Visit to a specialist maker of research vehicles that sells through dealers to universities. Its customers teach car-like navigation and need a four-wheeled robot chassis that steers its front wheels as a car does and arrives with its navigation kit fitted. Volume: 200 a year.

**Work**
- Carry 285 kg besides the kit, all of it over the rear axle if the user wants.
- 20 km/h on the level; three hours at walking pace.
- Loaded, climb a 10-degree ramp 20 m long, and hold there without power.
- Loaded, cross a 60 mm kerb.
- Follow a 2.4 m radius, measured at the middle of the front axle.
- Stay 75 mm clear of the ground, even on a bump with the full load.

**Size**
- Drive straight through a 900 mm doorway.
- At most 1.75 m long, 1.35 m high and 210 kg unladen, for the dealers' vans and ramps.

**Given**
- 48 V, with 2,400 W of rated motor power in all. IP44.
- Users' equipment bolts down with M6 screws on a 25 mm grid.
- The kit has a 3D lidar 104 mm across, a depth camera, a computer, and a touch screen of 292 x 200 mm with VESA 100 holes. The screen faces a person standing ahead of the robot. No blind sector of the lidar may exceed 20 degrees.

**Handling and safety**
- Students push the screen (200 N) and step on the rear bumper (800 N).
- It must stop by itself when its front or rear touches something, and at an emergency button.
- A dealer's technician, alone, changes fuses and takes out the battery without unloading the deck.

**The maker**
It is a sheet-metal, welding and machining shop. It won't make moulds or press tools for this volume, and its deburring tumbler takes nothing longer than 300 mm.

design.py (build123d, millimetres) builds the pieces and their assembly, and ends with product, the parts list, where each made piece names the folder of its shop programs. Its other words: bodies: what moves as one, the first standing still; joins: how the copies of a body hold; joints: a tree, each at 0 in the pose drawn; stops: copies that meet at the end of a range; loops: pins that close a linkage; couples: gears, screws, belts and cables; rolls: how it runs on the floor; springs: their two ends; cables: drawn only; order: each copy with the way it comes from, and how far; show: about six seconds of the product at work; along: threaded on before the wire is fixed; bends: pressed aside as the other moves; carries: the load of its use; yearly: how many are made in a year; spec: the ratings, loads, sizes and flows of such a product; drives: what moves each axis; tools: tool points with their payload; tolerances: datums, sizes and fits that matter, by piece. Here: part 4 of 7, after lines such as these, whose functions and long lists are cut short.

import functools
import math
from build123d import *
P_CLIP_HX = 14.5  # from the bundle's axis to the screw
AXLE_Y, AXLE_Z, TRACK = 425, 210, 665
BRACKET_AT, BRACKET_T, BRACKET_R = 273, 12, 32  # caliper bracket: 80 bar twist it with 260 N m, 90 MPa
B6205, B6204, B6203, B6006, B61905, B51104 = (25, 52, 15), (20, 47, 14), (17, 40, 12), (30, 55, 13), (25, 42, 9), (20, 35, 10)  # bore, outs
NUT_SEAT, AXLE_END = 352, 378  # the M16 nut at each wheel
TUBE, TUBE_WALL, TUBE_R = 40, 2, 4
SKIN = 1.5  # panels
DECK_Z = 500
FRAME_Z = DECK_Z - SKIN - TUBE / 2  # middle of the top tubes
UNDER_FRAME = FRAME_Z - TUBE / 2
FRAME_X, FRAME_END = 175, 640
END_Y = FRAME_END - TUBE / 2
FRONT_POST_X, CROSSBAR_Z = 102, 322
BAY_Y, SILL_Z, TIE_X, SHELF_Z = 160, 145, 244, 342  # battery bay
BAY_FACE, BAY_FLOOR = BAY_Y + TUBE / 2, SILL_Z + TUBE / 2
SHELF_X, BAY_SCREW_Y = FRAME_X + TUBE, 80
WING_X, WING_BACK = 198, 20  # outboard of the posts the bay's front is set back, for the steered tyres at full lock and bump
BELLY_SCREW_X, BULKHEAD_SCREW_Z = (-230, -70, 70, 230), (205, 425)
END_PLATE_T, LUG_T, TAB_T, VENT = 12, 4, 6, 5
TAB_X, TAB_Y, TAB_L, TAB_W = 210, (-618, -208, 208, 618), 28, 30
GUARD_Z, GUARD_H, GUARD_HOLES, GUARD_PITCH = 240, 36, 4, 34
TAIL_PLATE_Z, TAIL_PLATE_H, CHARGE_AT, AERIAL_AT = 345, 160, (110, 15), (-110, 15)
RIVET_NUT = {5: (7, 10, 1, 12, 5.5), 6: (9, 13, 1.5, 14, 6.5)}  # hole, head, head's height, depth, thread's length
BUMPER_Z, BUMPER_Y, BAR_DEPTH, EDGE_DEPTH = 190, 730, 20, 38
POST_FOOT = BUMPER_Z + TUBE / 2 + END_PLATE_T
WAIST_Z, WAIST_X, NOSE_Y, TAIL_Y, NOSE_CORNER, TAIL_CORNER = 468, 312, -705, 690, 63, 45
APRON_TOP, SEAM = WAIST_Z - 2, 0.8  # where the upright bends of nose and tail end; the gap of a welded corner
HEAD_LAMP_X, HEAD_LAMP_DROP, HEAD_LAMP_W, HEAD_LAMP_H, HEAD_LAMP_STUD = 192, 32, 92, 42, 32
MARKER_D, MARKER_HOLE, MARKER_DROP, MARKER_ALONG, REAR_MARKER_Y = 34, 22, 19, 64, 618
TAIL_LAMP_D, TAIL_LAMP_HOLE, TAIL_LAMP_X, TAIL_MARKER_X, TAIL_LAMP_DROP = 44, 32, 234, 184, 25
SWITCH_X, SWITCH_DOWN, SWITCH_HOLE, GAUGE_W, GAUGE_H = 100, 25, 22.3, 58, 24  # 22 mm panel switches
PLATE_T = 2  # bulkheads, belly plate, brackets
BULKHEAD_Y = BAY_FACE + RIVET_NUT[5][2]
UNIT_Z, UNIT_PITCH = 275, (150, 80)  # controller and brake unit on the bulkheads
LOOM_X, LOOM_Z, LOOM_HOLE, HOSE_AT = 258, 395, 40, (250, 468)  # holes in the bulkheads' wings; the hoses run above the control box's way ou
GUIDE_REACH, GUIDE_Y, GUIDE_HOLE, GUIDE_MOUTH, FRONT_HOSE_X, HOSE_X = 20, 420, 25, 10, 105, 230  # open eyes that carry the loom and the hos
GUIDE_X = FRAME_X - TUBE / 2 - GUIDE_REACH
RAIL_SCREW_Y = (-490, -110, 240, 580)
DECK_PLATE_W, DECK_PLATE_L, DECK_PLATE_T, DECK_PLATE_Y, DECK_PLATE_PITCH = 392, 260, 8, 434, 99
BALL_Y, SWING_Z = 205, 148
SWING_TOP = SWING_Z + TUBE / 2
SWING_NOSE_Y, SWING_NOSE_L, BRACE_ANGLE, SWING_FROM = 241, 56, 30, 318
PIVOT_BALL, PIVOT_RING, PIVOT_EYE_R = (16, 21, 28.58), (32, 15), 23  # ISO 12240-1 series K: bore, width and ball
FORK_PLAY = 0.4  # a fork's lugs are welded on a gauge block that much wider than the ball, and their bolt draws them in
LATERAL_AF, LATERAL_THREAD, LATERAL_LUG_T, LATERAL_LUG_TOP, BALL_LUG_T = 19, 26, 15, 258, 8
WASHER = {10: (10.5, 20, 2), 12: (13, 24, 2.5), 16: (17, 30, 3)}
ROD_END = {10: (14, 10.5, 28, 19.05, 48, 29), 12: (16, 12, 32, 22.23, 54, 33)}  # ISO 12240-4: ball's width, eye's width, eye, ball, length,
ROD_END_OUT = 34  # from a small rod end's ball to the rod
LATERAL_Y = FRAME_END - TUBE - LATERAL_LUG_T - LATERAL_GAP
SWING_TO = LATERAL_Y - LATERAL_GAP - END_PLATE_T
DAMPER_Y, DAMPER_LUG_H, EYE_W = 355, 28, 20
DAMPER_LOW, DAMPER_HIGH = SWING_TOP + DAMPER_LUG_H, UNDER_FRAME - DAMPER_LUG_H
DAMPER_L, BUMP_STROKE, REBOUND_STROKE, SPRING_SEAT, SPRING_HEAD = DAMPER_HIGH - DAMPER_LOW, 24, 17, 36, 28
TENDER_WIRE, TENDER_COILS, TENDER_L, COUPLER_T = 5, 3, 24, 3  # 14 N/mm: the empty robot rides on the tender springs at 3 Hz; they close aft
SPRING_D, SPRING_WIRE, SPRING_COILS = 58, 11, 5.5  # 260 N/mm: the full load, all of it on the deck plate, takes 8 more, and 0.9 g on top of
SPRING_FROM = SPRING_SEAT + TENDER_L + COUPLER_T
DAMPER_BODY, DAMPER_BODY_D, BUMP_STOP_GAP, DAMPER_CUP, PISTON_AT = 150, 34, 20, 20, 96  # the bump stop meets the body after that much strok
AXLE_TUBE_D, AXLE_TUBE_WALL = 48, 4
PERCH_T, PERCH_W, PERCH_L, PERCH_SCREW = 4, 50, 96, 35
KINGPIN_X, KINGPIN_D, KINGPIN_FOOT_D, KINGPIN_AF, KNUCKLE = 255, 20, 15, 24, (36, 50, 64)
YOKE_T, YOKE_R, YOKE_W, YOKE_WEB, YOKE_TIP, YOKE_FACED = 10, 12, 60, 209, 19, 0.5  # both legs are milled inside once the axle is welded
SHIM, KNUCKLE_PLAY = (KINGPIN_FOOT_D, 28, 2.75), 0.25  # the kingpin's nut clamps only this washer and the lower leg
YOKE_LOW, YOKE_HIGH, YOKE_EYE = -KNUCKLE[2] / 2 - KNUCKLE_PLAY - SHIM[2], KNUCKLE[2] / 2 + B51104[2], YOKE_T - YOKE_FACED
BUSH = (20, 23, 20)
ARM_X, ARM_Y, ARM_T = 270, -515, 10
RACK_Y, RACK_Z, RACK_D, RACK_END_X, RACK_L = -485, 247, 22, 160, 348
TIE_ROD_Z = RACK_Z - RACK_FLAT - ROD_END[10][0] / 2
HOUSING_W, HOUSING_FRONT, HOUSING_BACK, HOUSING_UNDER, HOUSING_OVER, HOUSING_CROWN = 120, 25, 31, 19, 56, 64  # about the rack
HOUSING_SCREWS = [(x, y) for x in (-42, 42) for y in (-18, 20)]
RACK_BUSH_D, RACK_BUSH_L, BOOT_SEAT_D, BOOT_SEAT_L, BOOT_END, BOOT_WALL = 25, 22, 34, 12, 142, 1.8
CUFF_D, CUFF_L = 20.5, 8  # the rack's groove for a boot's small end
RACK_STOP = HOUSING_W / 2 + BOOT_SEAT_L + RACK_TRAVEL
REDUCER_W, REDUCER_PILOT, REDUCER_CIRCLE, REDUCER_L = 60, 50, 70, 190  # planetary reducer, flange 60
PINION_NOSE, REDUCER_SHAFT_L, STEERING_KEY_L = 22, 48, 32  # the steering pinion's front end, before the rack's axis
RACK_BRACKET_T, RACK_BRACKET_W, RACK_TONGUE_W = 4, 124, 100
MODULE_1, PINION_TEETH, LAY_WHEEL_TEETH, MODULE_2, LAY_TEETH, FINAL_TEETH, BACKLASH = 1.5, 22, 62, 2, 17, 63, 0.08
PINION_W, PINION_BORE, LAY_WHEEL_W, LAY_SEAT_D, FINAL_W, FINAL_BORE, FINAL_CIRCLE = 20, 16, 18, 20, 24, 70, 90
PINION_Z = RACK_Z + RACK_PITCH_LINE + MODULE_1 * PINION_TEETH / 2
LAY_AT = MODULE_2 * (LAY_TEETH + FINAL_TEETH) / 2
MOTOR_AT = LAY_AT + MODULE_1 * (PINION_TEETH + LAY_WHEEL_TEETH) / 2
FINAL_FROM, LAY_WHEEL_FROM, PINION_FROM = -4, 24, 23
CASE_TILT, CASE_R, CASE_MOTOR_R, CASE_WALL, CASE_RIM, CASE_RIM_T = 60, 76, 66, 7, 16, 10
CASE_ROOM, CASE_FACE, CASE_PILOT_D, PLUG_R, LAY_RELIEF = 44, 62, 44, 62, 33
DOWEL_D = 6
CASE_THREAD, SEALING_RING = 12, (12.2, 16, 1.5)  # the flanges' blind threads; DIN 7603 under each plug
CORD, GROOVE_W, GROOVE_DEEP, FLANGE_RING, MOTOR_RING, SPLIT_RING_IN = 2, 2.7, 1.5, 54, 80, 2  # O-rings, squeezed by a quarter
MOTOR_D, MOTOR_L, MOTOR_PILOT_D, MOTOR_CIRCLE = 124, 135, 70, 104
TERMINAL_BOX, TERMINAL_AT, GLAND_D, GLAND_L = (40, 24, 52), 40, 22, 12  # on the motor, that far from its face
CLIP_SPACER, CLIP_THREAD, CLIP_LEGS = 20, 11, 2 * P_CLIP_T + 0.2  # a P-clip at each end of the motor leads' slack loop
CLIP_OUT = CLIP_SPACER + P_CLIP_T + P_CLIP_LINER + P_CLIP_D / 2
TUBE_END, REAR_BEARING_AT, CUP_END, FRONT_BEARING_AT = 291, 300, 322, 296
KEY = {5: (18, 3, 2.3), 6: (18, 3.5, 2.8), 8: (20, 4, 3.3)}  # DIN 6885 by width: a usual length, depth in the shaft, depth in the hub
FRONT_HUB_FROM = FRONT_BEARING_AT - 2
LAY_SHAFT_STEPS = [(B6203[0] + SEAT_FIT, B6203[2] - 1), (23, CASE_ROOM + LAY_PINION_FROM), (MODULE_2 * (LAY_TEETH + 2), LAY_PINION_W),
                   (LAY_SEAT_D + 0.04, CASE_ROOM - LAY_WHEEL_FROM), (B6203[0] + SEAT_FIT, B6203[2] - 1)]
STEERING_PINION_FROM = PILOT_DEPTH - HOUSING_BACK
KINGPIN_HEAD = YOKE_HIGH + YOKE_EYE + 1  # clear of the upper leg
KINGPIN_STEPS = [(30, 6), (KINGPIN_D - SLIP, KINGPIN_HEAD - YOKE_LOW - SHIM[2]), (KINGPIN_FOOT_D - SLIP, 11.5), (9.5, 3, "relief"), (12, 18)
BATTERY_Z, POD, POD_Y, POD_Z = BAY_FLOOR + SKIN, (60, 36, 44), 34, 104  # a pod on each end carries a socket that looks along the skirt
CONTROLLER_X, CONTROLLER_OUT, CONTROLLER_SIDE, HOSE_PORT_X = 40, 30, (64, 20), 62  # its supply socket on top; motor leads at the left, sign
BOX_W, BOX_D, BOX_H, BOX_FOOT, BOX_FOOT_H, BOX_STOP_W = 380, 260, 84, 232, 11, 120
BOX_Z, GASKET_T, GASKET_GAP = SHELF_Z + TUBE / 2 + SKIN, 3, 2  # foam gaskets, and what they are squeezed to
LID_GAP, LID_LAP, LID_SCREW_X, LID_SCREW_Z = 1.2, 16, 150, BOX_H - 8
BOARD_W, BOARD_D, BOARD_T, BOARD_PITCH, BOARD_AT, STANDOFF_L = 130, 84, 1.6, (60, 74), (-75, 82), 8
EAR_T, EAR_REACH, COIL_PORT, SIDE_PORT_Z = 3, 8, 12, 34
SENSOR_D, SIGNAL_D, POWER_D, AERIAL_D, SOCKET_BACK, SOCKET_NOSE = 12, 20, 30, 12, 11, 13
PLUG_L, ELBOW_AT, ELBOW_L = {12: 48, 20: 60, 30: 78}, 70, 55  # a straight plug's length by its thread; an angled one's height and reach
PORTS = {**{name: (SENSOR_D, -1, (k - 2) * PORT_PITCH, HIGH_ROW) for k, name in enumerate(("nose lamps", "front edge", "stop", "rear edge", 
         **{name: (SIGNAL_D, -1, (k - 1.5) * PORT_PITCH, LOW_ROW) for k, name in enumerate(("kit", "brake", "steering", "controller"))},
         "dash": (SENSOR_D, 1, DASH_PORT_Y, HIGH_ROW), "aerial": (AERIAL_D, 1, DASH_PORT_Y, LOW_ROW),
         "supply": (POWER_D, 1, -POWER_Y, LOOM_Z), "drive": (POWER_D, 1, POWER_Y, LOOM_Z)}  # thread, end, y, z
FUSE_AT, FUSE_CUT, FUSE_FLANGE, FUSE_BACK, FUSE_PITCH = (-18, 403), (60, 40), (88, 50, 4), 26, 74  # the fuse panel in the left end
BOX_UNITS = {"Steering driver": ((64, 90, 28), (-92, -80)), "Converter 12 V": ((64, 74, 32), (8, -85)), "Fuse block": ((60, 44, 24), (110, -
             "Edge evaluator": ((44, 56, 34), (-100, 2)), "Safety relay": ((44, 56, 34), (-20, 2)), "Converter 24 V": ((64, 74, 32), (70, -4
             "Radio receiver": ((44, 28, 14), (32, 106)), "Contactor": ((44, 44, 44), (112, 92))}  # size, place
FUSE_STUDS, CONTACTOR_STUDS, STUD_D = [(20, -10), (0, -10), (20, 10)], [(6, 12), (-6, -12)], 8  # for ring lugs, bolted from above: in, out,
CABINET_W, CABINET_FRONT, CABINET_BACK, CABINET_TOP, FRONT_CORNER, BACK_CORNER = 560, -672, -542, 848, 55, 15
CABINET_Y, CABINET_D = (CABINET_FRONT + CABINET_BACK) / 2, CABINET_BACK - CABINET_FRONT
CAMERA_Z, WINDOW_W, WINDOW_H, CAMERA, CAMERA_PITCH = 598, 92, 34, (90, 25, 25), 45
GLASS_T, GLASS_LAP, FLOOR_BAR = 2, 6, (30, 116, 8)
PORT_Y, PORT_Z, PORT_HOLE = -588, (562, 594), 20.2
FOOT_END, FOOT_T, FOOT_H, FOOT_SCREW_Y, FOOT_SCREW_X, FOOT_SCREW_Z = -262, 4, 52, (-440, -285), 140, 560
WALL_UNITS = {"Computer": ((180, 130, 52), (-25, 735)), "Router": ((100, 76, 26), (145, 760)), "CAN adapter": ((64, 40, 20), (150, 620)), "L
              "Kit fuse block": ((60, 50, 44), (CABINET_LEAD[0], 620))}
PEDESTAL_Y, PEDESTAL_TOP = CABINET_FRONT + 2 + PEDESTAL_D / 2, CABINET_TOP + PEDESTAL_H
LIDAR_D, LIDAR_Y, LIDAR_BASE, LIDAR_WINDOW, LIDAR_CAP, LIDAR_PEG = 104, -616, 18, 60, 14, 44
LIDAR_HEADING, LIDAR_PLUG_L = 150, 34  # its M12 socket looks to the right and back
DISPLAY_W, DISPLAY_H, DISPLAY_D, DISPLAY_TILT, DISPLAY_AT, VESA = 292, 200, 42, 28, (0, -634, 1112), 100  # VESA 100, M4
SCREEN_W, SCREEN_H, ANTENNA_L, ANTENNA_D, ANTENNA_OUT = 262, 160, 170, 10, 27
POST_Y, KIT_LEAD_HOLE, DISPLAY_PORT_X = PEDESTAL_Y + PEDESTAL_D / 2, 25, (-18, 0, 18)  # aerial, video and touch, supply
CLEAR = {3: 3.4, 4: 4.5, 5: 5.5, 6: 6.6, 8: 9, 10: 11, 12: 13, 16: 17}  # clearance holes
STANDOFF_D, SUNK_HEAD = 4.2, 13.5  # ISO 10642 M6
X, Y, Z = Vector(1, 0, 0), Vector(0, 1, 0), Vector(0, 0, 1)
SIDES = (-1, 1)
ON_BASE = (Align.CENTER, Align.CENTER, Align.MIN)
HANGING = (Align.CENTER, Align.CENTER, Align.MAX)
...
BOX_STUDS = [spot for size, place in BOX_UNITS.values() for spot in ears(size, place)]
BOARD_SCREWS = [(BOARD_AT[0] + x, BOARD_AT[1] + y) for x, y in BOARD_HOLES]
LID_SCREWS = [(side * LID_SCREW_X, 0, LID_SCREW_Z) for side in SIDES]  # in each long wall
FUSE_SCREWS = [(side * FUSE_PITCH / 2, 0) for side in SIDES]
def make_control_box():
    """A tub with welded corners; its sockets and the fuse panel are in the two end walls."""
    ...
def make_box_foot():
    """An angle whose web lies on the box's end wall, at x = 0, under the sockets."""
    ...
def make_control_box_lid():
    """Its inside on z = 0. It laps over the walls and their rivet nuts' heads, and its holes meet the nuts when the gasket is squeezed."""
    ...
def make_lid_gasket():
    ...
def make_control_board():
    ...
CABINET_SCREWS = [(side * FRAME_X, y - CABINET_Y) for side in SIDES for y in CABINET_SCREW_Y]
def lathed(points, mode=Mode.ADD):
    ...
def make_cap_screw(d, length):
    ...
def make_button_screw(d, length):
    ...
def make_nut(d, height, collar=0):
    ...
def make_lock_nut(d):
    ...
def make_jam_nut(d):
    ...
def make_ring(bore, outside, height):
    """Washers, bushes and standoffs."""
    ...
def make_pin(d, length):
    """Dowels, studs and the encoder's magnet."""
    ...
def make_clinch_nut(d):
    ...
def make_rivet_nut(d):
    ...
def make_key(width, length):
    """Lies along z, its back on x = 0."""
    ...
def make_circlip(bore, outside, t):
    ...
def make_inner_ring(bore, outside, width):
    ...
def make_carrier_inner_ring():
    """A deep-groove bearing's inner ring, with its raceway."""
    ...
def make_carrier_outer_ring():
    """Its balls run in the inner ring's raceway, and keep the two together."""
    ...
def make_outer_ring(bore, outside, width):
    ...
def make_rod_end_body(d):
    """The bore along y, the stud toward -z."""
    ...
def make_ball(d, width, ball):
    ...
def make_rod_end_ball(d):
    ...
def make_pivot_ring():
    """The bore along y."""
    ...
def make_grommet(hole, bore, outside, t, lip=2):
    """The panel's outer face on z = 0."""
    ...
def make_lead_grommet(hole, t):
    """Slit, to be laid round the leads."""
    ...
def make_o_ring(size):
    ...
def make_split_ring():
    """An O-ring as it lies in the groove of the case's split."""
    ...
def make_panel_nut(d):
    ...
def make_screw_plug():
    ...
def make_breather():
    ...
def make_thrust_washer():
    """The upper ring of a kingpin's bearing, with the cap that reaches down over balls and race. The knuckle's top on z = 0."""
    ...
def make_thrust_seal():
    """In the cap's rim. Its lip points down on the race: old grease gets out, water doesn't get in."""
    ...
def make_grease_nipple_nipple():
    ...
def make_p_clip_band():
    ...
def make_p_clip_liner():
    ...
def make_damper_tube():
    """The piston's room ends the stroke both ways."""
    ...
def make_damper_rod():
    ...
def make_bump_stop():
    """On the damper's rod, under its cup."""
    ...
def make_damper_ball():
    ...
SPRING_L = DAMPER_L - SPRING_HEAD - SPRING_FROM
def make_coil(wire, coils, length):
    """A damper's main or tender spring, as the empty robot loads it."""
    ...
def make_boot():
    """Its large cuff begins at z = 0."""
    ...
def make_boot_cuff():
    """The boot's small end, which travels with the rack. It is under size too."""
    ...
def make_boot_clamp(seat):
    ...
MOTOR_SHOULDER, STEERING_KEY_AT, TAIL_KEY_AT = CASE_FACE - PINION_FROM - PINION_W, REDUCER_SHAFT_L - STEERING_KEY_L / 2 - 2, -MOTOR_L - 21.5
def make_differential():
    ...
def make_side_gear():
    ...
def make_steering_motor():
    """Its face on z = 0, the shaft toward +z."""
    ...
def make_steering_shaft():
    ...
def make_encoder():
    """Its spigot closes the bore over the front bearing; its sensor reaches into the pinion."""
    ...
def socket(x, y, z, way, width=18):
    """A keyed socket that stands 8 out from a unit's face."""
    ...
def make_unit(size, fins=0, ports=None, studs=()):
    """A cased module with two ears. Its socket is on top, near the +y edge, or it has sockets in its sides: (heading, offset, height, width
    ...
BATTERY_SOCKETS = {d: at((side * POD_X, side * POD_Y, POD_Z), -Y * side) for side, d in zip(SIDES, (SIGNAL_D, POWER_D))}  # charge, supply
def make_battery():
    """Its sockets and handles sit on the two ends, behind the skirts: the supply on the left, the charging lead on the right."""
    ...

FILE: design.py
def unit_plate():
    panel(Plane.XY, oblong(-UNIT_PITCH[0] / 2 - 10, -UNIT_PITCH[1] / 2 - 10, UNIT_PITCH[0] / 2 + 10, UNIT_PITCH[1] / 2 + 10), 5, 6)
    pierce(Plane.XY, corners(*UNIT_PITCH), CLEAR[5], 5)


CONTROLLER_SOCKET = at((-CONTROLLER_X, 50, CONTROLLER_OUT), Y, -X)


def make_drive_controller():
    """The motor's leads pass a gland, to studs and a plug under its lid."""
    half, high = CONTROLLER_SIDE
    with BuildPart() as part:
        unit_plate()
        panel(Plane.XY, oblong(-half, -50, half, 50), 54, 4)
        with Locations((0, 0, 54)):
            with GridLocations(11, 0, 10, 1):
                Box(6, 100, 12, mode=Mode.SUBTRACT)
        add(CONTROLLER_SOCKET * make_panel_socket(POWER_D, SOCKET_BACK, SOCKET_NOSE))
        add(Solid.make_cylinder(GLAND_D / 2, GLAND_L, Plane((-half, high, CLIP_OUT), Y, -X)))
        socket(half, high, CONTROLLER_OUT, X)
    return part.part


def make_brake_unit():
    with BuildPart() as part:
        unit_plate()
        panel(Plane.XY, oblong(-HOSE_PORT_X, -32, HOSE_PORT_X, -4), 50, 4)  # valve block
        add(Solid.make_cylinder(22, 66, Plane((4, 14, 26), Y, -X)))  # pump motor
        add(Solid.make_cylinder(18, 56, Plane((40, -4, 28), X, Y)))  # reservoir
        add(Solid.make_cylinder(13, 8, Plane((40, 52, 28), X, Y)))
        socket(-30, 34, 26, Y, 30)
    return part.part

def panel_barrel(d, depth):
    return [(0, -depth), (d / 2 - 0.5, -depth), (d / 2, 0.5 - depth), (d / 2, 0)]


def make_stop_switch():
    with BuildPart() as part:
        lathed([*panel_barrel(22, 42), (14.5, 0), (14.5, 7), (13.5, 8), (8, 8), (8, -4), (0, -4)])
    return part.part


def make_stop_head():
    with BuildPart() as part:
        lathed([(0, 2), (8, 2), (8, 14), (15, 14), (15, 24), (12, 28), (0, 29)])
    return part.part


def make_main_switch():
    with BuildPart() as part:
        lathed([*panel_barrel(22, 42), (15, 0), (15, 10), (13, 12), (13, 18), (0, 18)])
        panel(Plane.XY.offset(18), oblong(-14, -4, 14, 4), 12, 3)
    return part.part


def make_gauge():
    with BuildPart() as part:
        panel(Plane.XY, oblong(-GAUGE_W / 2 - 2, -GAUGE_H / 2 - 2, GAUGE_W / 2 + 2, GAUGE_H / 2 + 2), 2, 3)
        panel(Plane.XY.offset(-16), oblong(-GAUGE_W / 2, -GAUGE_H / 2, GAUGE_W / 2, GAUGE_H / 2), 16, 2)
    return part.part


@functools.cache
def make_panel_socket(d, depth, nose=9):
    with BuildPart() as part:
        lathed([*panel_barrel(d, depth), (d / 2 + 3, 0), (d / 2 + 3, 3), (d / 2, 3), (d / 2, nose - 1), (d / 2 - 1, nose), (0, nose)])
    return part.part


@functools.cache
def make_plug(d, elbow=False):
    """Screwed onto its socket by its ring, the panel on z = 0. The lead leaves its grip along z, or from an elbow along x."""
    body, grip, ring_end = d / 2 + 1, 0.4 * d + 1, SOCKET_NOSE + d / 3
    tail = [(body, ELBOW_AT + body), (0, ELBOW_AT + body)] if elbow else [(body, 0.75 * PLUG_L[d]), (grip, 0.8 * PLUG_L[d]), (grip, PLUG_L[d]), (0, PLUG_L[d])]
    with BuildPart() as part:
        lathed([(d / 2, 3), (d / 2 + 3, 3), (d / 2 + 3, ring_end), (body, ring_end), *tail, (0, SOCKET_NOSE + 0.5), (d / 2, SOCKET_NOSE + 0.5)])
        if elbow:
            add(Solid.make_cylinder(grip, ELBOW_L, Plane((0, 0, ELBOW_AT), Y, X)))
    return part.part


def fuse_outline(out):
    return oblong(-FUSE_CUT[0] / 2 - out, -FUSE_CUT[1] / 2 - out, FUSE_CUT[0] / 2 + out, FUSE_CUT[1] / 2 + out)


def make_fuse_panel():
    """The wall's outside on z = 0."""
    width, height, t = FUSE_FLANGE
    with BuildPart() as part:
        panel(Plane.XY, oblong(-width / 2, -height / 2, width / 2, height / 2), t, 4)
        panel(Plane.XY.offset(-FUSE_BACK), fuse_outline(-0.3), FUSE_BACK + t + 4, 2)
        with Locations((0, 0, t + 4)):
            with GridLocations(14, 11, 4, 3):
                Box(11, 4, 7, align=ON_BASE)
        pierce(Plane.XY, FUSE_SCREWS, CLEAR[4], t)
    return part.part


def make_fuse_cover():
    """It pulls off the panel's rim by hand."""
    with BuildPart() as part:
        panel(Plane.XY, fuse_outline(1.7), 15, 4)
        with BuildSketch():
            RectangleRounded(FUSE_CUT[0] - 0.65, FUSE_CUT[1] - 0.65, 2)
        extrude(amount=13, mode=Mode.SUBTRACT)
    return part.part


def make_aerial():
    with BuildPart() as part:
        lathed([*panel_barrel(AERIAL_D, 12), (23, 0), (23, 8), (18, 15), (0, 16)])
    return part.part


def make_head_lamp():
    with BuildPart() as part:
        panel(Plane.XY, oblong(-HEAD_LAMP_W / 2, -HEAD_LAMP_H / 2, HEAD_LAMP_W / 2, HEAD_LAMP_H / 2), 6, 14)
        fillet(part.edges().group_by(Axis.Z)[-1], 4)
        Cylinder(8.5, 16, align=HANGING)
        with GridLocations(2 * HEAD_LAMP_STUD, 0, 2, 1):
            Cylinder(2, 9, align=HANGING)
    return part.part


@functools.cache
def make_round_lamp(hole):
    with BuildPart() as part:
        lathed([*panel_barrel(hole - 5, 18)[:-1], (hole / 2 - 2.5, 3), (hole / 2, 3), (hole / 2 - 1, 5), (hole / 4, 6.5), (0, 7)])
    return part.part


def make_lamp_grommet(hole, outside):
    return make_grommet(hole, hole - 5.6, outside, SKIN, 3)  # the lamp's barrel squeezes it by 0.3 a side


def make_camera():
    """Its back on z = 0."""
    with BuildPart() as part:
        panel(Plane.XY, oblong(-CAMERA[0] / 2, -CAMERA[2] / 2, CAMERA[0] / 2, CAMERA[2] / 2), CAMERA[1], 9)
        drill(Plane.XY.offset(CAMERA[1]), [(x, 0) for x in (-30, -8, 20, 33)], 9, 1)  # lenses and projector
        pierce(Plane.XY, [(side * CAMERA_PITCH / 2, 0) for side in SIDES], 3, 6)
    return part.part


def make_camera_glass():
    with BuildPart() as part:
        Box(WINDOW_W + 2 * GLASS_LAP, WINDOW_H + 2 * GLASS_LAP, GLASS_T, align=ON_BASE)
    return part.part


LIDAR_SOCKET = at((*polar(LIDAR_D / 2 + 1, LIDAR_HEADING), LIDAR_BASE / 2), polar(1, LIDAR_HEADING), Z)


def make_lidar_base():
    with BuildPart() as part:
        turn([(LIDAR_D + 2, LIDAR_BASE)], edge=1.5)
        pierce(Plane.XY, [(0, 0)], 6, 10)
        with GridLocations(2 * LIDAR_PEG, 0, 2, 1):
            Cylinder(2, 3, align=HANGING)
        add(Solid.make_cylinder(6, 12, Plane(LIDAR_SOCKET).offset(-3)))
    return part.part


def make_lidar_plug():
    with BuildPart() as part:
        lathed([(6, 1), (7.5, 1), (7.5, 14), (6.5, 15), (6.5, LIDAR_PLUG_L - 8), (4, LIDAR_PLUG_L), (0, LIDAR_PLUG_L), (0, 9.5), (6, 9.5)])
    return part.part


def make_lidar_drum(height):
    with BuildPart() as part:
        turn([(LIDAR_D, height)], edge=0.5 if height == LIDAR_WINDOW else 2)
    return part.part


ANTENNA_AT = (-DISPLAY_W / 2 + 2, -DISPLAY_H / 2 + 16, -30)


def make_display_case():
    with BuildPart() as part:
        panel(Plane.XY.offset(-DISPLAY_D), oblong(2 - DISPLAY_W / 2, 2 - DISPLAY_H / 2, DISPLAY_W / 2 - 2, DISPLAY_H / 2 - 2), DISPLAY_D - 6, 5)
        chamfer(part.edges().group_by(Axis.Z)[0], 4)
        pierce(Plane.XY.offset(-DISPLAY_D), corners(VESA, VESA), 4, 9)
        add(Solid.make_cylinder(3, 6, Plane(ANTENNA_AT, Y, -X)))
        drill(Plane(Vector(ANTENNA_AT) - X * 6, Y, -X), [(0, 0)], 2, 46)  # the way of the pigtail, which ends in the first socket
        for x in DISPLAY_PORT_X:
            socket(x, -30, -DISPLAY_D, -Z, 14)
    return part.part


def make_display_bezel():
    with BuildPart() as part:
        panel(Plane.XY.offset(-6), oblong(-DISPLAY_W / 2, -DISPLAY_H / 2, DISPLAY_W / 2, DISPLAY_H / 2), 6, 3)
        with Locations((0, 6, 0)):
            Box(SCREEN_W + 3, SCREEN_H + 3, 2, align=HANGING, mode=Mode.SUBTRACT)  # room round the bonded glass
    return part.part


def make_screen():
    with BuildPart() as part:
        with Locations((0, 6, 0)):
            Box(SCREEN_W, SCREEN_H, 2, align=HANGING)
    return part.part


def make_antenna():
    """Screws on along z; the rod points along +x."""
    with BuildPart() as part:
        Cylinder(ANTENNA_D / 2 + 0.5, ANTENNA_OUT + 7, align=ON_BASE)
        add(Solid.make_cone(ANTENNA_D / 2, ANTENNA_D / 2 - 1.5, ANTENNA_L, Plane((0, 0, ANTENNA_OUT), Y, X)))
        pierce(Plane.XY, [(0, 0)], 6, 7)
    return part.part


# ---- Places that many pieces share
ENDS = [Rot(0, 0, 180), Location()]  # front, rear
WHEELS = [at((0, end * AXLE_Y, AXLE_Z), X * side, Y) for end in SIDES for side in SIDES]  # front right, front left, rear right, rear left; z runs outward
FRONT_WHEELS, REAR_WHEELS = WHEELS[:2], WHEELS[2:]
CASES = [at((0, AXLE_Y, AXLE_Z), X * side, Y.rotate(Axis.X, CASE_TILT)) for side in SIDES]  # cover side, motor side
GEARS = CASES[1]
MOTOR = GEARS * Pos(MOTOR_AT, 0, CASE_FACE) * Rot(180, 0, 0)
ROTOR = MOTOR * Rot(0, 0, 180 / PINION_TEETH)
BRAKE = MOTOR * Pos(0, 0, -MOTOR_L) * Rot(180, 0, 0)
HOUSING = at((0, RACK_Y, RACK_Z), -Y, X)
REDUCER = at((0, RACK_Y + HOUSING_BACK, PINION_Z), -Y, -Z)
DAMPERS = [end * at((side * FRAME_X, DAMPER_Y, DAMPER_LOW), Z, Y) for end in ENDS for side in SIDES]
BULKHEADS = [end * at((0, BULKHEAD_Y, 0), Y, -X) for end in ENDS]
UNITS = [wall * Pos(0, UNIT_Z, PLATE_T) for wall in BULKHEADS]
WINGS = [BULKHEADS[0] * Pos(0, 0, -WING_BACK), BULKHEADS[1]]
POSTS = [(side * FRONT_POST_X, -END_Y) for side in SIDES] + [(side * FRAME_X, END_Y) for side in SIDES]
SWITCHES = [Location(DASH) * Pos(x, SWITCH_DOWN, 0) for x in (-SWITCH_X, 0, SWITCH_X)]  # stop button, gauge, main switch
CORNER_RUN = MARKER_ALONG / math.sqrt(2)
MARKERS = [*[at((side * (WAIST_X - NOSE_CORNER + CORNER_RUN), NOSE_Y + CORNER_RUN, APRON_TOP - MARKER_DROP), (side, -1, 0), Z) for side in SIDES],
           *[at((side * WAIST_X, REAR_MARKER_Y, APRON_TOP - MARKER_DROP), X * side) for side in SIDES], *[TAIL * Pos(-side * TAIL_MARKER_X, -TAIL_LAMP_DROP, 0) for side in SIDES]]
TAIL_LAMPS = [TAIL * Pos(-side * TAIL_LAMP_X, -TAIL_LAMP_DROP, 0) for side in SIDES]
HEAD_LAMPS = [NOSE * Pos(side * HEAD_LAMP_X, -HEAD_LAMP_DROP, 0) for side in SIDES]
TAIL_PLATE = at((0, FRAME_END, TAIL_PLATE_Z), Y, -X)
BOX_FLOOR = BOX_Z + SKIN
BOX_SOCKETS = {name: at((end * BOX_W / 2, y, z), X * end, -Z if name == "supply" else Y) for name, (_, end, y, z) in PORTS.items()}  # an angled plug's lead leaves along x
SENSOR_SOCKETS, SIGNAL_SOCKETS, POWER_SOCKETS = ([place for name, place in BOX_SOCKETS.items() if PORTS[name][0] == d and name != "aerial"] for d in (SENSOR_D, SIGNAL_D, POWER_D))
FUSE_PANEL = at((BOX_W / 2, *FUSE_AT), X, Y)
LID_NUTS = [at((x, side * BOX_D / 2, BOX_Z + z), Y * side) for side in SIDES for x, _, z in LID_SCREWS]
CHARGE_PLUG, PACK_PLUG = (Pos(0, 0, BATTERY_Z) * place for place in BATTERY_SOCKETS.values())
CONTROLLER_PLUGS = [BOX_SOCKETS["drive"], UNITS[1] * CONTROLLER_SOCKET]
CLIPS = [BULKHEADS[1] * Pos(*WALL_NUTS[1][-1], PLATE_T) * Rot(0, 0, 180), GEARS * Pos(*CASE_CLIP, CASE_FACE) * Rot(0, 0, -90)]  # on the frame, on the axle
HOSE_Z = AXLE_Z + AXLE_TUBE_D / 2 + GUIDE_REACH
GUIDES = ([at((side * GUIDE_X, end * GUIDE_Y, FRAME_Z), Y, -Z * side) for side, end in ((-1, -1), (-1, 1), (1, 1))]
          + [at((side * x, end * AXLE_Y - PLATE_T / 2, HOSE_Z), Y, -X) for end, x in ((-1, FRONT_HOSE_X), (1, HOSE_X)) for side in SIDES])  # three on the frame, two on each axle
IN_BOX = {name: Location((*place, BOX_FLOOR), (0, 0, 0 if place[1] < 0 else 180)) for name, (_, place) in BOX_UNITS.items()}
ON_WALL = {name: at((x, CABINET_BACK - SKIN, z), -Y, -X) for name, (_, (x, z)) in WALL_UNITS.items()}
BAR_Y = BUMPER_Y + BAR_DEPTH / 2
BAR_TIPS = [at(bumper_path() @ k + Vector(0, -BAR_Y, BUMPER_Z), bumper_path() % k * (2 * k - 1), Z.cross(bumper_path() % k)) for k in (0, 1)]
RAIL_SPOTS = [(side * FRAME_X, y) for side in SIDES for y in RAIL_SCREW_Y]
PLATE_SPOTS = [(x, y + DECK_PLATE_Y) for x, y in DECK_PLATE_SCREWS]
FOOT_SPOTS = [(side * FRAME_X, y) for side in SIDES for y in FOOT_SCREW_Y]
FLIP = Rot(180, 0, 0)


def up(distance):
    return Pos(0, 0, distance)


def eye(centre, stud, bore):
    """A rod end's place."""
    return at(centre, -stud, bore.cross(-stud))


BALLS = [end * eye((0, BALL_Y, SWING_Z), Y, X) for end in ENDS]
LATERAL_EYES = [end * eye((x, LATERAL_Y, SWING_Z), X * way, Y) for end in ENDS for x, way in ((-FRONT_POST_X, 1), (FRAME_X, -1))]  # on the frame, on the axle
TIE_INNER = [Vector(side * RACK_END_X, RACK_Y, TIE_ROD_Z) for side in SIDES]
TIE_OUTER = [Vector(side * ARM_X, ARM_Y, TIE_ROD_Z) for side in SIDES]
TIE_EYES = [eye(a, (b - a).normalized(), Z) for inner, outer in zip(TIE_INNER, TIE_OUTER) for a, b in ((inner, outer), (outer, inner))]
ARM_TOP = TIE_ROD_Z - ROD_END[10][0] / 2 - WASHER[10][2]
KINGPINS = [Pos(side * KINGPIN_X, -AXLE_Y, AXLE_Z) for side in SIDES]
PERCH_SPOTS = [end * Pos(side * FRAME_X, AXLE_Y + way * PERCH_SCREW, 0) for end in ENDS for side in SIDES for way in SIDES]
DAMPER_EYES = [(end, side, z) for end in ENDS for side in SIDES for z in (DAMPER_LOW, DAMPER_HIGH)]
LUG_IN, PIVOT_LUG_IN = (EYE_W + FORK_PLAY) / 2, (PIVOT_BALL[1] + FORK_PLAY) / 2
LUG_OUT, PIVOT_LUG_OUT = LUG_IN + LUG_T, PIVOT_LUG_IN + BALL_LUG_T
PINION_BEARINGS = [REDUCER * up(HOUSING_BACK + z) for z in (STEERING_PINION_FROM, PINION_NOSE - B61905[2])]
LIDAR, DATA_PORTS = Pos(0, LIDAR_Y, PEDESTAL_TOP), [at((-CABINET_W / 2, PORT_Y, z), -X) for z in PORT_Z]

if __name__ == "__main__":
    def copies(piece, places):
        return [place * piece for place in places]

    assembly = Compound(children=[
        *copies(make_long_tube(), [at((side * FRAME_X, 0, FRAME_Z), -Y, X) for side in SIDES]),  # Long tube
        *copies(make_frame_sleeve(), [Pos(x, CABINET_Y + y, UNDER_FRAME) for x, y in CABINET_SCREWS]),  # Frame sleeve
        *copies(make_cross_tube(), [at((0, y, z), X, Y) for y, z in ((-END_Y, FRAME_Z), (-BAY_Y, FRAME_Z), (BAY_Y, FRAME_Z), (END_Y - TUBE, FRAME_Z), (END_Y, POST_FOOT + TUBE / 2))]),  # Cross tube
        *copies(make_bay_post(), [end * Pos(side * FRAME_X, BAY_Y, (UNDER_FRAME + BAY_FLOOR) / 2) for end in ENDS for side in SIDES]),  # Bay post
        *copies(make_sill(), [at((0, end * BAY_Y, SILL_Z), X, Y) for end in SIDES]),  # Sill
        *copies(make_floor_tie(), [at((side * TIE_X, 0, SILL_Z), -Y, X) for side in SIDES]),  # Floor tie
        *copies(make_shelf_tube(), [at((side * SHELF_X, 0, SHELF_Z), -Y, X) for side in SIDES]),  # Shelf tube
        *copies(make_end_post(), [Pos(x, y, (UNDER_FRAME + POST_FOOT) / 2) for x, y in POSTS]),  # End post
        at((0, -END_Y, CROSSBAR_Z), X, Y) * make_crossbar(),  # Crossbar-1
        *copies(make_end_plate(), [Pos(x, y, POST_FOOT - END_PLATE_T) for x, y in POSTS] + [end * at((side * FRAME_X, SWING_TO, SWING_Z), Y) for end in ENDS for side in SIDES]),  # End plate
        *copies(make_cover_tab(), [at((side * TAB_X, y, DECK_Z - SKIN - TAB_T), Z, X * side) for side in SIDES for y in TAB_Y]),  # Cover tab
        *copies(make_damper_lug(), [end * at((side * FRAME_X + x, DAMPER_Y, z), X, Y * way) for z, way in ((DAMPER_HIGH, -1), (DAMPER_LOW, 1)) for end in ENDS for side in SIDES for x in (-LUG_OUT, LUG_IN)]),  # Damper lug
        *copies(make_ball_lug(), [end * at((x, BALL_Y, SWING_Z), X, -Z) for end in ENDS for x in (-PIVOT_LUG_OUT, PIVOT_LUG_IN)]),  # Ball lug
        *copies(make_lateral_lug(), [end * at((-FRONT_POST_X, FRAME_END - TUBE, SWING_Z), -Y, X) for end in ENDS]),  # Lateral lug
        *copies(make_lead_guide(), GUIDES),  # Lead guide
        *copies(make_lead_grommet(GUIDE_HOLE, PLATE_T), [guide * up(PLATE_T) for guide in GUIDES]),  # Guide grommet
        at((0, -END_Y, GUARD_Z), -Y, X) * make_guard_plate(),  # Guard plate-1
        TAIL_PLATE * make_tail_plate(),  # Tail plate-1
        up(BAY_FLOOR) * make_battery_tray(),  # Battery tray-1
        up(BOX_Z - SKIN) * make_box_tray(),  # Box tray-1
        *copies(make_rivet_nut(6), [Pos(x, y, DECK_Z - SKIN) for x, y in RAIL_SPOTS] + [Pos(x, y, BAY_FLOOR) for x, y in corners(2 * TIE_X, 2 * BAY_SCREW_Y)]
                + [Pos(x, y, SHELF_Z + TUBE / 2) for x, y in corners(2 * SHELF_X, 2 * BAY_SCREW_Y)]),  # Rivet nut M6
        *copies(make_rivet_nut(5), [end * at((side * FRAME_X, BAY_FACE, z), Y) for end in ENDS for side in SIDES for z in BULKHEAD_SCREW_Z]
                + [at((x, end * BAY_Y, SILL_Z - TUBE / 2), -Z) for end in SIDES for x in BELLY_SCREW_X]),  # Rivet nut M5
        up(SILL_Z - TUBE / 2 - RIVET_NUT[5][2] - PLATE_T) * make_belly_plate(),  # Belly plate-1
        *copies(make_button_screw(5, 16), [at((x, end * BAY_Y, SILL_Z - TUBE / 2 - RIVET_NUT[5][2] - PLATE_T), -Z) for end in SIDES for x in BELLY_SCREW_X]),  # Belly screw
        BULKHEADS[0] * make_front_bulkhead(),  # Front bulkhead-1
        BULKHEADS[1] * make_bulkhead(),  # Bulkhead-1
        *copies(make_clinch_nut(5), [wall * Pos(x, z, 0) * FLIP for k in range(2) for wall, nuts in ((WINGS[k], SKIRT_NUTS), (BULKHEADS[k], WALL_NUTS[k])) for x, z in nuts]),  # Bulkhead nut
        *copies(make_lead_grommet(LOOM_HOLE, PLATE_T), [wing * Pos(x, z, PLATE_T) for wing, holes in zip(WINGS, WING_HOLES) for x, z in holes]),  # Bulkhead grommet
        *copies(make_button_screw(5, 16), [wall * Pos(side * FRAME_X, z, PLATE_T) for wall in BULKHEADS for side in SIDES for z in BULKHEAD_SCREW_Z]),  # Bulkhead screw
        UNITS[0] * make_brake_unit(),  # Brake unit-1
        UNITS[1] * make_drive_controller(),  # Drive controller-1
        *copies(make_cap_screw(5, 12), [unit * Pos(x, y, 5) for unit in UNITS for x, y in corners(*UNIT_PITCH)]),  # Unit screw
        *copies(make_ring(5.3, 10, CLIP_SPACER), CLIPS),  # Clip spacer
        *copies(make_p_clip_band(), [clip * Pos(-P_CLIP_HX, 0, CLIP_SPACER) for clip in CLIPS]),  # Clip band
        *copies(make_p_clip_liner(), [clip * Pos(-P_CLIP_HX, 0, CLIP_SPACER) for clip in CLIPS]),  # Clip liner
        *copies(make_cap_screw(5, 30), [clip * up(CLIP_SPACER + CLIP_LEGS) for clip in CLIPS]),  # Clip screw
        TAIL_PLATE * Pos(*CHARGE_AT, PLATE_T) * make_panel_socket(30, 24),  # Charge socket-1
        TAIL_PLATE * Pos(*CHARGE_AT, 0) * FLIP * make_panel_nut(30),  # Charge socket nut-1
        TAIL_PLATE * Pos(*AERIAL_AT, PLATE_T) * make_aerial(),  # Aerial-1
        TAIL_PLATE * Pos(*AERIAL_AT, 0) * FLIP * make_panel_nut(AERIAL_D),  # Aerial nut-1

        up(BATTERY_Z) * make_battery(),  # Battery-1
        *copies(make_cap_screw(6, 20), [Pos(x, y, BATTERY_Z + EAR_T) for x, y in corners(2 * TIE_X, 2 * BAY_SCREW_Y)]),  # Battery screw
        up(BOX_Z) * make_control_box(),  # Control box-1
        *copies(make_box_foot(), [end * Pos(BOX_W / 2, 0, BOX_Z) for end in ENDS]),  # Box foot
        *copies(make_rivet_nut(5), LID_NUTS),  # Lid nut
        up(BOX_Z + BOX_H + GASKET_GAP) * make_control_box_lid(),  # Control box lid-1
        up(BOX_Z + BOX_H + GASKET_GAP) * make_lid_gasket(),  # Lid gasket-1
        *copies(make_button_screw(5, 16), [nut * up(LID_GAP + SKIN) for nut in LID_NUTS]),  # Lid screw
        *copies(make_cap_screw(6, 20), [Pos(x, y, BOX_Z + PLATE_T) for x, y in corners(2 * SHELF_X, 2 * BAY_SCREW_Y)]),  # Box screw
        *copies(make_pin(4, 10), [Pos(x, y, BOX_Z) for x, y in BOX_STUDS]),  # Box stud
        *copies(make_nut(4, 3.2), [Pos(x, y, BOX_FLOOR + EAR_T) for x, y in BOX_STUDS]),  # Box nut
        *copies(make_ring(3, STANDOFF_D, STANDOFF_L), [Pos(x, y, BOX_Z) for x, y in BOARD_SCREWS]),  # Standoff
        Pos(*BOARD_AT, BOX_Z + STANDOFF_L) * make_control_board(),  # Control board-1
        *copies(make_cap_screw(3, 6), [Pos(x, y, BOX_Z + STANDOFF_L + BOARD_T) for x, y in BOARD_SCREWS]),  # Board screw
        IN_BOX["Steering driver"] * make_unit(BOX_UNITS["Steering driver"][0], 7),  # Steering driver-1
        IN_BOX["Radio receiver"] * make_unit(BOX_UNITS["Radio receiver"][0]),  # Radio receiver-1
        IN_BOX["Safety relay"] * make_unit(BOX_UNITS["Safety relay"][0]),  # Safety relay-1
        IN_BOX["Edge evaluator"] * make_unit(BOX_UNITS["Edge evaluator"][0]),  # Edge evaluator-1
        IN_BOX["Converter 24 V"] * make_unit(BOX_UNITS["Converter 24 V"][0], 7),  # Converter 24 V-1
        IN_BOX["Converter 12 V"] * make_unit(BOX_UNITS["Converter 12 V"][0], 7),  # Converter 12 V-1
        IN_BOX["Contactor"] * make_unit(BOX_UNITS["Contactor"][0], 0, [(0, side * COIL_PORT, SIDE_PORT_Z, 12) for side in SIDES], CONTACTOR_STUDS),  # Contactor-1
        IN_BOX["Fuse block"] * make_unit(BOX_UNITS["Fuse block"][0], studs=FUSE_STUDS),  # Fuse block-1
        FUSE_PANEL * make_fuse_panel(),  # Fuse panel-1
        FUSE_PANEL * up(FUSE_FLANGE[2]) * make_fuse_cover(),  # Fuse cover-1
        *copies(make_clinch_nut(4), [FUSE_PANEL * Pos(x, y, -SKIN) * FLIP for x, y in FUSE_SCREWS]),  # Fuse panel nut
        *copies(make_button_screw(4, 10), [FUSE_PANEL * Pos(x, y, FUSE_FLANGE[2]) for x, y in FUSE_SCREWS]),  # Fuse panel screw
        *copies(make_panel_socket(SENSOR_D, SOCKET_BACK, SOCKET_NOSE), SENSOR_SOCKETS),  # Sensor socket
        *copies(make_panel_nut(SENSOR_D), [place * up(-SKIN) * FLIP for place in SENSOR_SOCKETS]),  # Sensor socket nut
        *copies(make_plug(SENSOR_D), SENSOR_SOCKETS),  # Sensor plug
        *copies(make_panel_socket(SIGNAL_D, SOCKET_BACK, SOCKET_NOSE), SIGNAL_SOCKETS),  # Signal socket
        *copies(make_panel_nut(SIGNAL_D), [place * up(-SKIN) * FLIP for place in SIGNAL_SOCKETS]),  # Signal socket nut
        *copies(make_plug(SIGNAL_D), SIGNAL_SOCKETS),  # Signal plug
        *copies(make_panel_socket(POWER_D, SOCKET_BACK, SOCKET_NOSE), POWER_SOCKETS),  # Power socket
        *copies(make_panel_nut(POWER_D), [place * up(-SKIN) * FLIP for place in POWER_SOCKETS]),  # Power socket nut
        BOX_SOCKETS["supply"] * make_plug(POWER_D, elbow=True),  # Battery plug-1
        *copies(make_plug(POWER_D, elbow=True), CONTROLLER_PLUGS),  # Controller plug
        PACK_PLUG * make_plug(POWER_D),  # Pack plug-1
        CHARGE_PLUG * make_plug(SIGNAL_D),  # Charge plug-1
        BOX_SOCKETS["aerial"] * make_panel_socket(AERIAL_D, SOCKET_BACK, SOCKET_NOSE),  # Aerial socket-1
        BOX_SOCKETS["aerial"] * up(-SKIN) * FLIP * make_panel_nut(AERIAL_D),  # Aerial socket nut-1
        BOX_SOCKETS["aerial"] * make_plug(AERIAL_D),  # Aerial plug-1

        *copies(make_swing_arm(), [end * at((side * FRAME_X, SWING_ARM_Y, SWING_Z), -Y, X) for end in ENDS for side in SIDES]),  # Swing arm
        *copies(make_arm_sleeve(), [spot * up(SWING_TOP - TUBE) for spot in PERCH_SPOTS]),  # Arm sleeve
        *copies(make_swing_brace(), [end * at((side * FRAME_X / 2, BRACE_Y, SWING_Z), polar(1, 90 - side * (90 - BRACE_ANGLE)), Vector(polar(1, -90 + side * BRACE_ANGLE))) for end in ENDS for side in SIDES]),  # Swing brace
        *copies(make_swing_nose(), [end * at((0, SWING_NOSE_Y, SWING_Z), Y) for end in ENDS]),  # Swing nose
        *copies(make_pivot_eye(), [end * at((-PIVOT_RING[1] / 2, BALL_Y, SWING_Z), X, Z) for end in ENDS]),  # Pivot eye
        *copies(make_pivot_ring(), BALLS),  # Pivot ring
        *copies(make_ball(*PIVOT_BALL), BALLS),  # Pivot ball
        *copies(make_cap_screw(16, 60), [end * at((PIVOT_LUG_OUT, BALL_Y, SWING_Z), X) for end in ENDS]),  # Pivot bolt
        *copies(make_lock_nut(16), [end * at((-PIVOT_LUG_OUT, BALL_Y, SWING_Z), -X) for end in ENDS]),  # Pivot nut
        *copies(make_axle_perch(), [end * Pos(side * FRAME_X, AXLE_Y, SWING_TOP) for end in ENDS for side in SIDES]),  # Axle perch

        *copies(make_cap_screw(10, 60), [spot * up(SWING_TOP - TUBE) * FLIP for spot in PERCH_SPOTS]),  # Perch bolt
        *copies(make_lock_nut(10), [spot * up(SWING_TOP + PERCH_T) for spot in PERCH_SPOTS]),  # Perch nut
        *copies(make_lateral_rod(), [end * at((ROD_END_OUT - FRONT_POST_X, LATERAL_Y, SWING_Z), X, Z) for end in ENDS]),  # Lateral rod
        *copies(make_rod_end_body(12), LATERAL_EYES),  # Lateral eye
        *copies(make_rod_end_ball(12), LATERAL_EYES),  # Lateral ball
        *copies(make_jam_nut(12), [place * up(-ROD_END_OUT) for place in LATERAL_EYES]),  # Lateral jam nut
        *copies(make_ring(*WASHER[12]), [end * at((x, LATERAL_Y + way * ROD_END[12][0] / 2, SWING_Z), Y * way) for end in ENDS for x, way in ((-FRONT_POST_X, 1), (FRAME_X, -1))]),  # Lateral washer
        *copies(make_cap_screw(12, 35), [end * at((x, LATERAL_Y + way * ROD_END[12][0] / 2, SWING_Z), Y * way) for end in ENDS for x, way in ((-FRONT_POST_X, -1), (FRAME_X, 1))]),  # Lateral bolt
        *copies(make_damper_tube(), DAMPERS),  # Damper tube
        *copies(make_damper_rod(), DAMPERS),  # Damper rod
        *copies(make_bump_stop(), DAMPERS),  # Bump stop
        *copies(make_coil(SPRING_WIRE, SPRING_COILS, SPRING_L), [place * up(SPRING_FROM) for place in DAMPERS]),  # Damper spring
        *copies(make_ring(DAMPER_BODY_D + 0.2, SPRING_D, COUPLER_T), [place * up(SPRING_SEAT + TENDER_L) for place in DAMPERS]),  # Spring coupler
        *copies(make_coil(TENDER_WIRE, TENDER_COILS, TENDER_L), [place * up(SPRING_SEAT) for place in DAMPERS[:2]]),  # Front tender spring
        *copies(make_coil(TENDER_WIRE, TENDER_COILS, TENDER_L), [place * up(SPRING_SEAT) for place in DAMPERS[2:]]),  # Rear tender spring
        *copies(make_damper_ball(), [place * up(z) for place in DAMPERS for z in (0, DAMPER_L)]),  # Damper ball
        *copies(make_cap_screw(10, 40), [end * at((side * (FRAME_X + LUG_OUT), DAMPER_Y, z), X * side) for end, side, z in DAMPER_EYES]),  # Damper bolt
        *copies(make_lock_nut(10), [end * at((side * (FRAME_X - LUG_OUT), DAMPER_Y, z), -X * side) for end, side, z in DAMPER_EYES]),  # Damper nut

        at((0, -AXLE_Y, AXLE_Z), X) * make_front_beam(),  # Front beam-1
        *copies(make_yoke(), [at((side * YOKE_WEB, -AXLE_Y, AXLE_Z), X * side, Y * side) for side in SIDES]),  # Yoke
        Pos(0, RACK_Y, RACK_Z - HOUSING_UNDER) * make_rack_bracket(),  # Rack bracket-1
        *copies(make_knuckle_block(), KINGPINS),  # Knuckle block
        *copies(make_stub_axle(), [wheel * up(BRACKET_AT) for wheel in FRONT_WHEELS]),  # Stub axle
        *copies(make_steering_arm(), [at((side * KINGPIN_X, -AXLE_Y, ARM_TOP - ARM_T * (side > 0)), Z * side, X * side) for side in SIDES]),  # Steering arm
        *copies(make_caliper_bracket(), [wheel * up(BRACKET_AT) for wheel in WHEELS]),  # Caliper bracket
        *copies(make_ring(*BUSH), [pin * up(z) for pin in KINGPINS for z in (-KNUCKLE[2] / 2, KNUCKLE[2] / 2 - BUSH[2])]),  # Kingpin bush
        *copies(make_ring(B51104[0] + 1, B51104[1], B51104[2] / 2), [pin * up(KNUCKLE[2] / 2) for pin in KINGPINS]),  # Thrust race
        *copies(make_thrust_washer(), [pin * up(KNUCKLE[2] / 2) for pin in KINGPINS]),  # Thrust washer
        *copies(make_thrust_seal(), [pin * up(KNUCKLE[2] / 2) for pin in KINGPINS]),  # Thrust seal
        *copies(make_grease_nipple_nipple(), [pin * NIPPLE for pin in KINGPINS]),  # Grease nipple
        *copies(make_ring(*SHIM), [pin * up(YOKE_LOW) for pin in KINGPINS]),  # Kingpin shim
        *copies(make_kingpin(), [pin * up(KINGPIN_HEAD + KINGPIN_STEPS[0][1]) * FLIP for pin in KINGPINS]),  # Kingpin
        *copies(make_ring(*WASHER[12]), [pin * up(YOKE_LOW - YOKE_EYE) * FLIP for pin in KINGPINS]),  # Kingpin washer
        *copies(make_lock_nut(12), [pin * up(YOKE_LOW - YOKE_EYE - WASHER[12][2]) * FLIP for pin in KINGPINS]),  # Kingpin nut
        *copies(make_front_hub(), [wheel * up(FRONT_HUB_FROM) for wheel in FRONT_WHEELS]),  # Front hub
        *copies(make_hub_sleeve(), [wheel * up(FRONT_BEARING_AT + B6205[2]) for wheel in FRONT_WHEELS]),  # Hub sleeve
        *copies(make_inner_ring(*B6205), [wheel * up(z) for wheel, z in zip(WHEELS, [FRONT_BEARING_AT] * 2 + [REAR_BEARING_AT] * 2)]),  # Wheel bearing inner
        *copies(make_outer_ring(*B6205), [wheel * up(z) for wheel, z in zip(WHEELS, [FRONT_BEARING_AT] * 2 + [REAR_BEARING_AT] * 2)]),  # Wheel bearing outer
        *copies(make_inner_ring(*B6204), [wheel * up(NUT_SEAT - B6204[2]) for wheel in FRONT_WHEELS]),  # Hub bearing inner
        *copies(make_outer_ring(*B6204), [wheel * up(NUT_SEAT - B6204[2]) for wheel in FRONT_WHEELS]),  # Hub bearing outer
        HOUSING * make_rack_housing(),  # Rack housing-1
        *copies(make_cap_screw(6, 14), [at((x, RACK_Y + y, RACK_Z - HOUSING_UNDER - RACK_BRACKET_T), -Z) for x, y in HOUSING_SCREWS]),  # Housing screw
        *copies(make_rack_bush(), [at((side * (HOUSING_W / 2 - RACK_BUSH_L), RACK_Y, RACK_Z), X * side) for side in SIDES]),  # Rack bush
        at((-RACK_L / 2, RACK_Y, RACK_Z), X, Y) * make_rack(),  # Rack-1
        *copies(make_circlip(21, 28, 1.2), [at((side * RACK_STOP, RACK_Y, RACK_Z), X * side) for side in SIDES]),  # Rack stop
        *copies(make_boot(), [at((side * (HOUSING_W / 2 + 2), RACK_Y, RACK_Z), X * side) for side in SIDES]),  # Boot
        *copies(make_boot_clamp(BOOT_SEAT_D), [at((side * (HOUSING_W / 2 + 3.5), RACK_Y, RACK_Z), X * side) for side in SIDES]),  # Boot clamp
        *copies(make_boot_cuff(), [at((side * (BOOT_END - CUFF_L), RACK_Y, RACK_Z), X * side) for side in SIDES]),  # Boot cuff
        *copies(make_boot_clamp(CUFF_D), [at((side * (BOOT_END - CUFF_L + 0.5), RACK_Y, RACK_Z), X * side) for side in SIDES]),  # Cuff clamp
        REDUCER * make_steering_motor(),  # Steering motor-1
        REDUCER * make_steering_shaft(),  # Steering shaft-1
        *copies(make_cap_screw(5, 18), [REDUCER * Pos(x, y, -8) * FLIP for x, y in bolt_circle(REDUCER_CIRCLE, 4, 45)]),  # Reducer screw
        PINION_BEARINGS[0] * make_steering_pinion(),  # Steering pinion-1
        *copies(make_inner_ring(*B61905), PINION_BEARINGS),  # Pinion bearing inner
        *copies(make_outer_ring(*B61905), PINION_BEARINGS),  # Pinion bearing outer
        REDUCER * Pos(PINION_BORE / 2 - KEY[5][1], 0, STEERING_KEY_AT) * make_key(5, STEERING_KEY_L),  # Steering key-1
        REDUCER * up(REDUCER_SHAFT_L) * make_pin(6, 2.5),  # Encoder magnet-1
        HOUSING * Pos(0, PINION_Z - RACK_Z, HOUSING_FRONT) * make_encoder(),  # Steering encoder-1
        *copies(make_cap_screw(4, 12), [HOUSING * Pos(x, y, HOUSING_FRONT + 4) for x, y in ENCODER_SCREWS]),  # Encoder screw
        *copies(make_tie_rod(), [place * up(-ROD_END_OUT) * FLIP for place in TIE_EYES[::2]]),  # Tie rod
        *copies(make_rod_end_body(10), TIE_EYES),  # Tie eye
        *copies(make_rod_end_ball(10), TIE_EYES),  # Tie ball
        *copies(make_jam_nut(10), [place * up(-ROD_END_OUT) for place in TIE_EYES]),  # Tie jam nut
        *copies(make_cap_screw(10, 30), [at(point - Z * ROD_END[10][0] / 2, -Z) for point in TIE_INNER]),  # Rack bolt
        *copies(make_cap_screw(10, 40), [at(point + Z * ROD_END[10][0] / 2) for point in TIE_OUTER]),  # Arm bolt
        *copies(make_ring(*WASHER[10]), [Pos(point.X, point.Y, ARM_TOP) for point in TIE_OUTER]),  # Arm washer
        *copies(make_lock_nut(10), [at((point.X, point.Y, ARM_TOP - ARM_T), -Z) for point in TIE_OUTER]),  # Arm nut

        CASES[0] * make_cover_case(),  # Cover case-1
        CASES[1] * make_motor_case(),  # Motor case-1
        *copies(make_pin(DOWEL_D, 16), [GEARS * Pos(x, y, -8) for x, y in CASE_DOWELS]),  # Case dowel
        *copies(make_cap_screw(6, 20), [CASES[0] * Pos(x, y, CASE_RIM_T) for x, y in CASE_SCREWS]),  # Case screw
        GEARS * up(GROOVE_DEEP / 2) * make_split_ring(),  # Split O-ring-1
        *copies(make_o_ring(FLANGE_RING), [case * up(CASE_FACE - GROOVE_DEEP / 2) for case in CASES]),  # Flange O-ring
        MOTOR * up(GROOVE_DEEP / 2) * make_o_ring(MOTOR_RING),  # Motor O-ring-1
        *copies(make_ring(*SEALING_RING), [CASES[0] * Pos(x, y, CASE_FACE) for x, y in CASE_PLUGS]),  # Sealing ring
        CASES[0] * Pos(*CASE_PLUGS[0], CASE_FACE + SEALING_RING[2]) * make_screw_plug(),  # Drain plug-1
        CASES[0] * Pos(*CASE_PLUGS[1], CASE_FACE + SEALING_RING[2]) * make_breather(),  # Breather-1
        CASES[0] * Pos(*CASE_PLUGS[2], CASE_FACE + SEALING_RING[2]) * make_screw_plug(),  # Level plug-1
        GEARS * make_differential(),  # Differential-1
        *copies(make_side_gear(), REAR_WHEELS),  # Side gear
        GEARS * up(FINAL_FROM) * make_final_wheel(),  # Final wheel-1
        *copies(make_cap_screw(6, 25), [GEARS * Pos(x, y, FINAL_FROM - 8) * FLIP for x, y in bolt_circle(FINAL_CIRCLE, 6)]),  # Final wheel screw
        *copies(make_carrier_inner_ring(), [case * up(CASE_ROOM) for case in CASES]),  # Carrier bearing inner
        *copies(make_carrier_outer_ring(), [case * up(CASE_ROOM) for case in CASES]),  # Carrier bearing outer
        GEARS * Pos(LAY_AT, 0, -length_of(LAY_SHAFT_STEPS) / 2) * make_lay_shaft(),  # Lay shaft-1
        GEARS * Pos(LAY_AT, 0, LAY_WHEEL_FROM) * make_lay_wheel(),  # Lay wheel-1
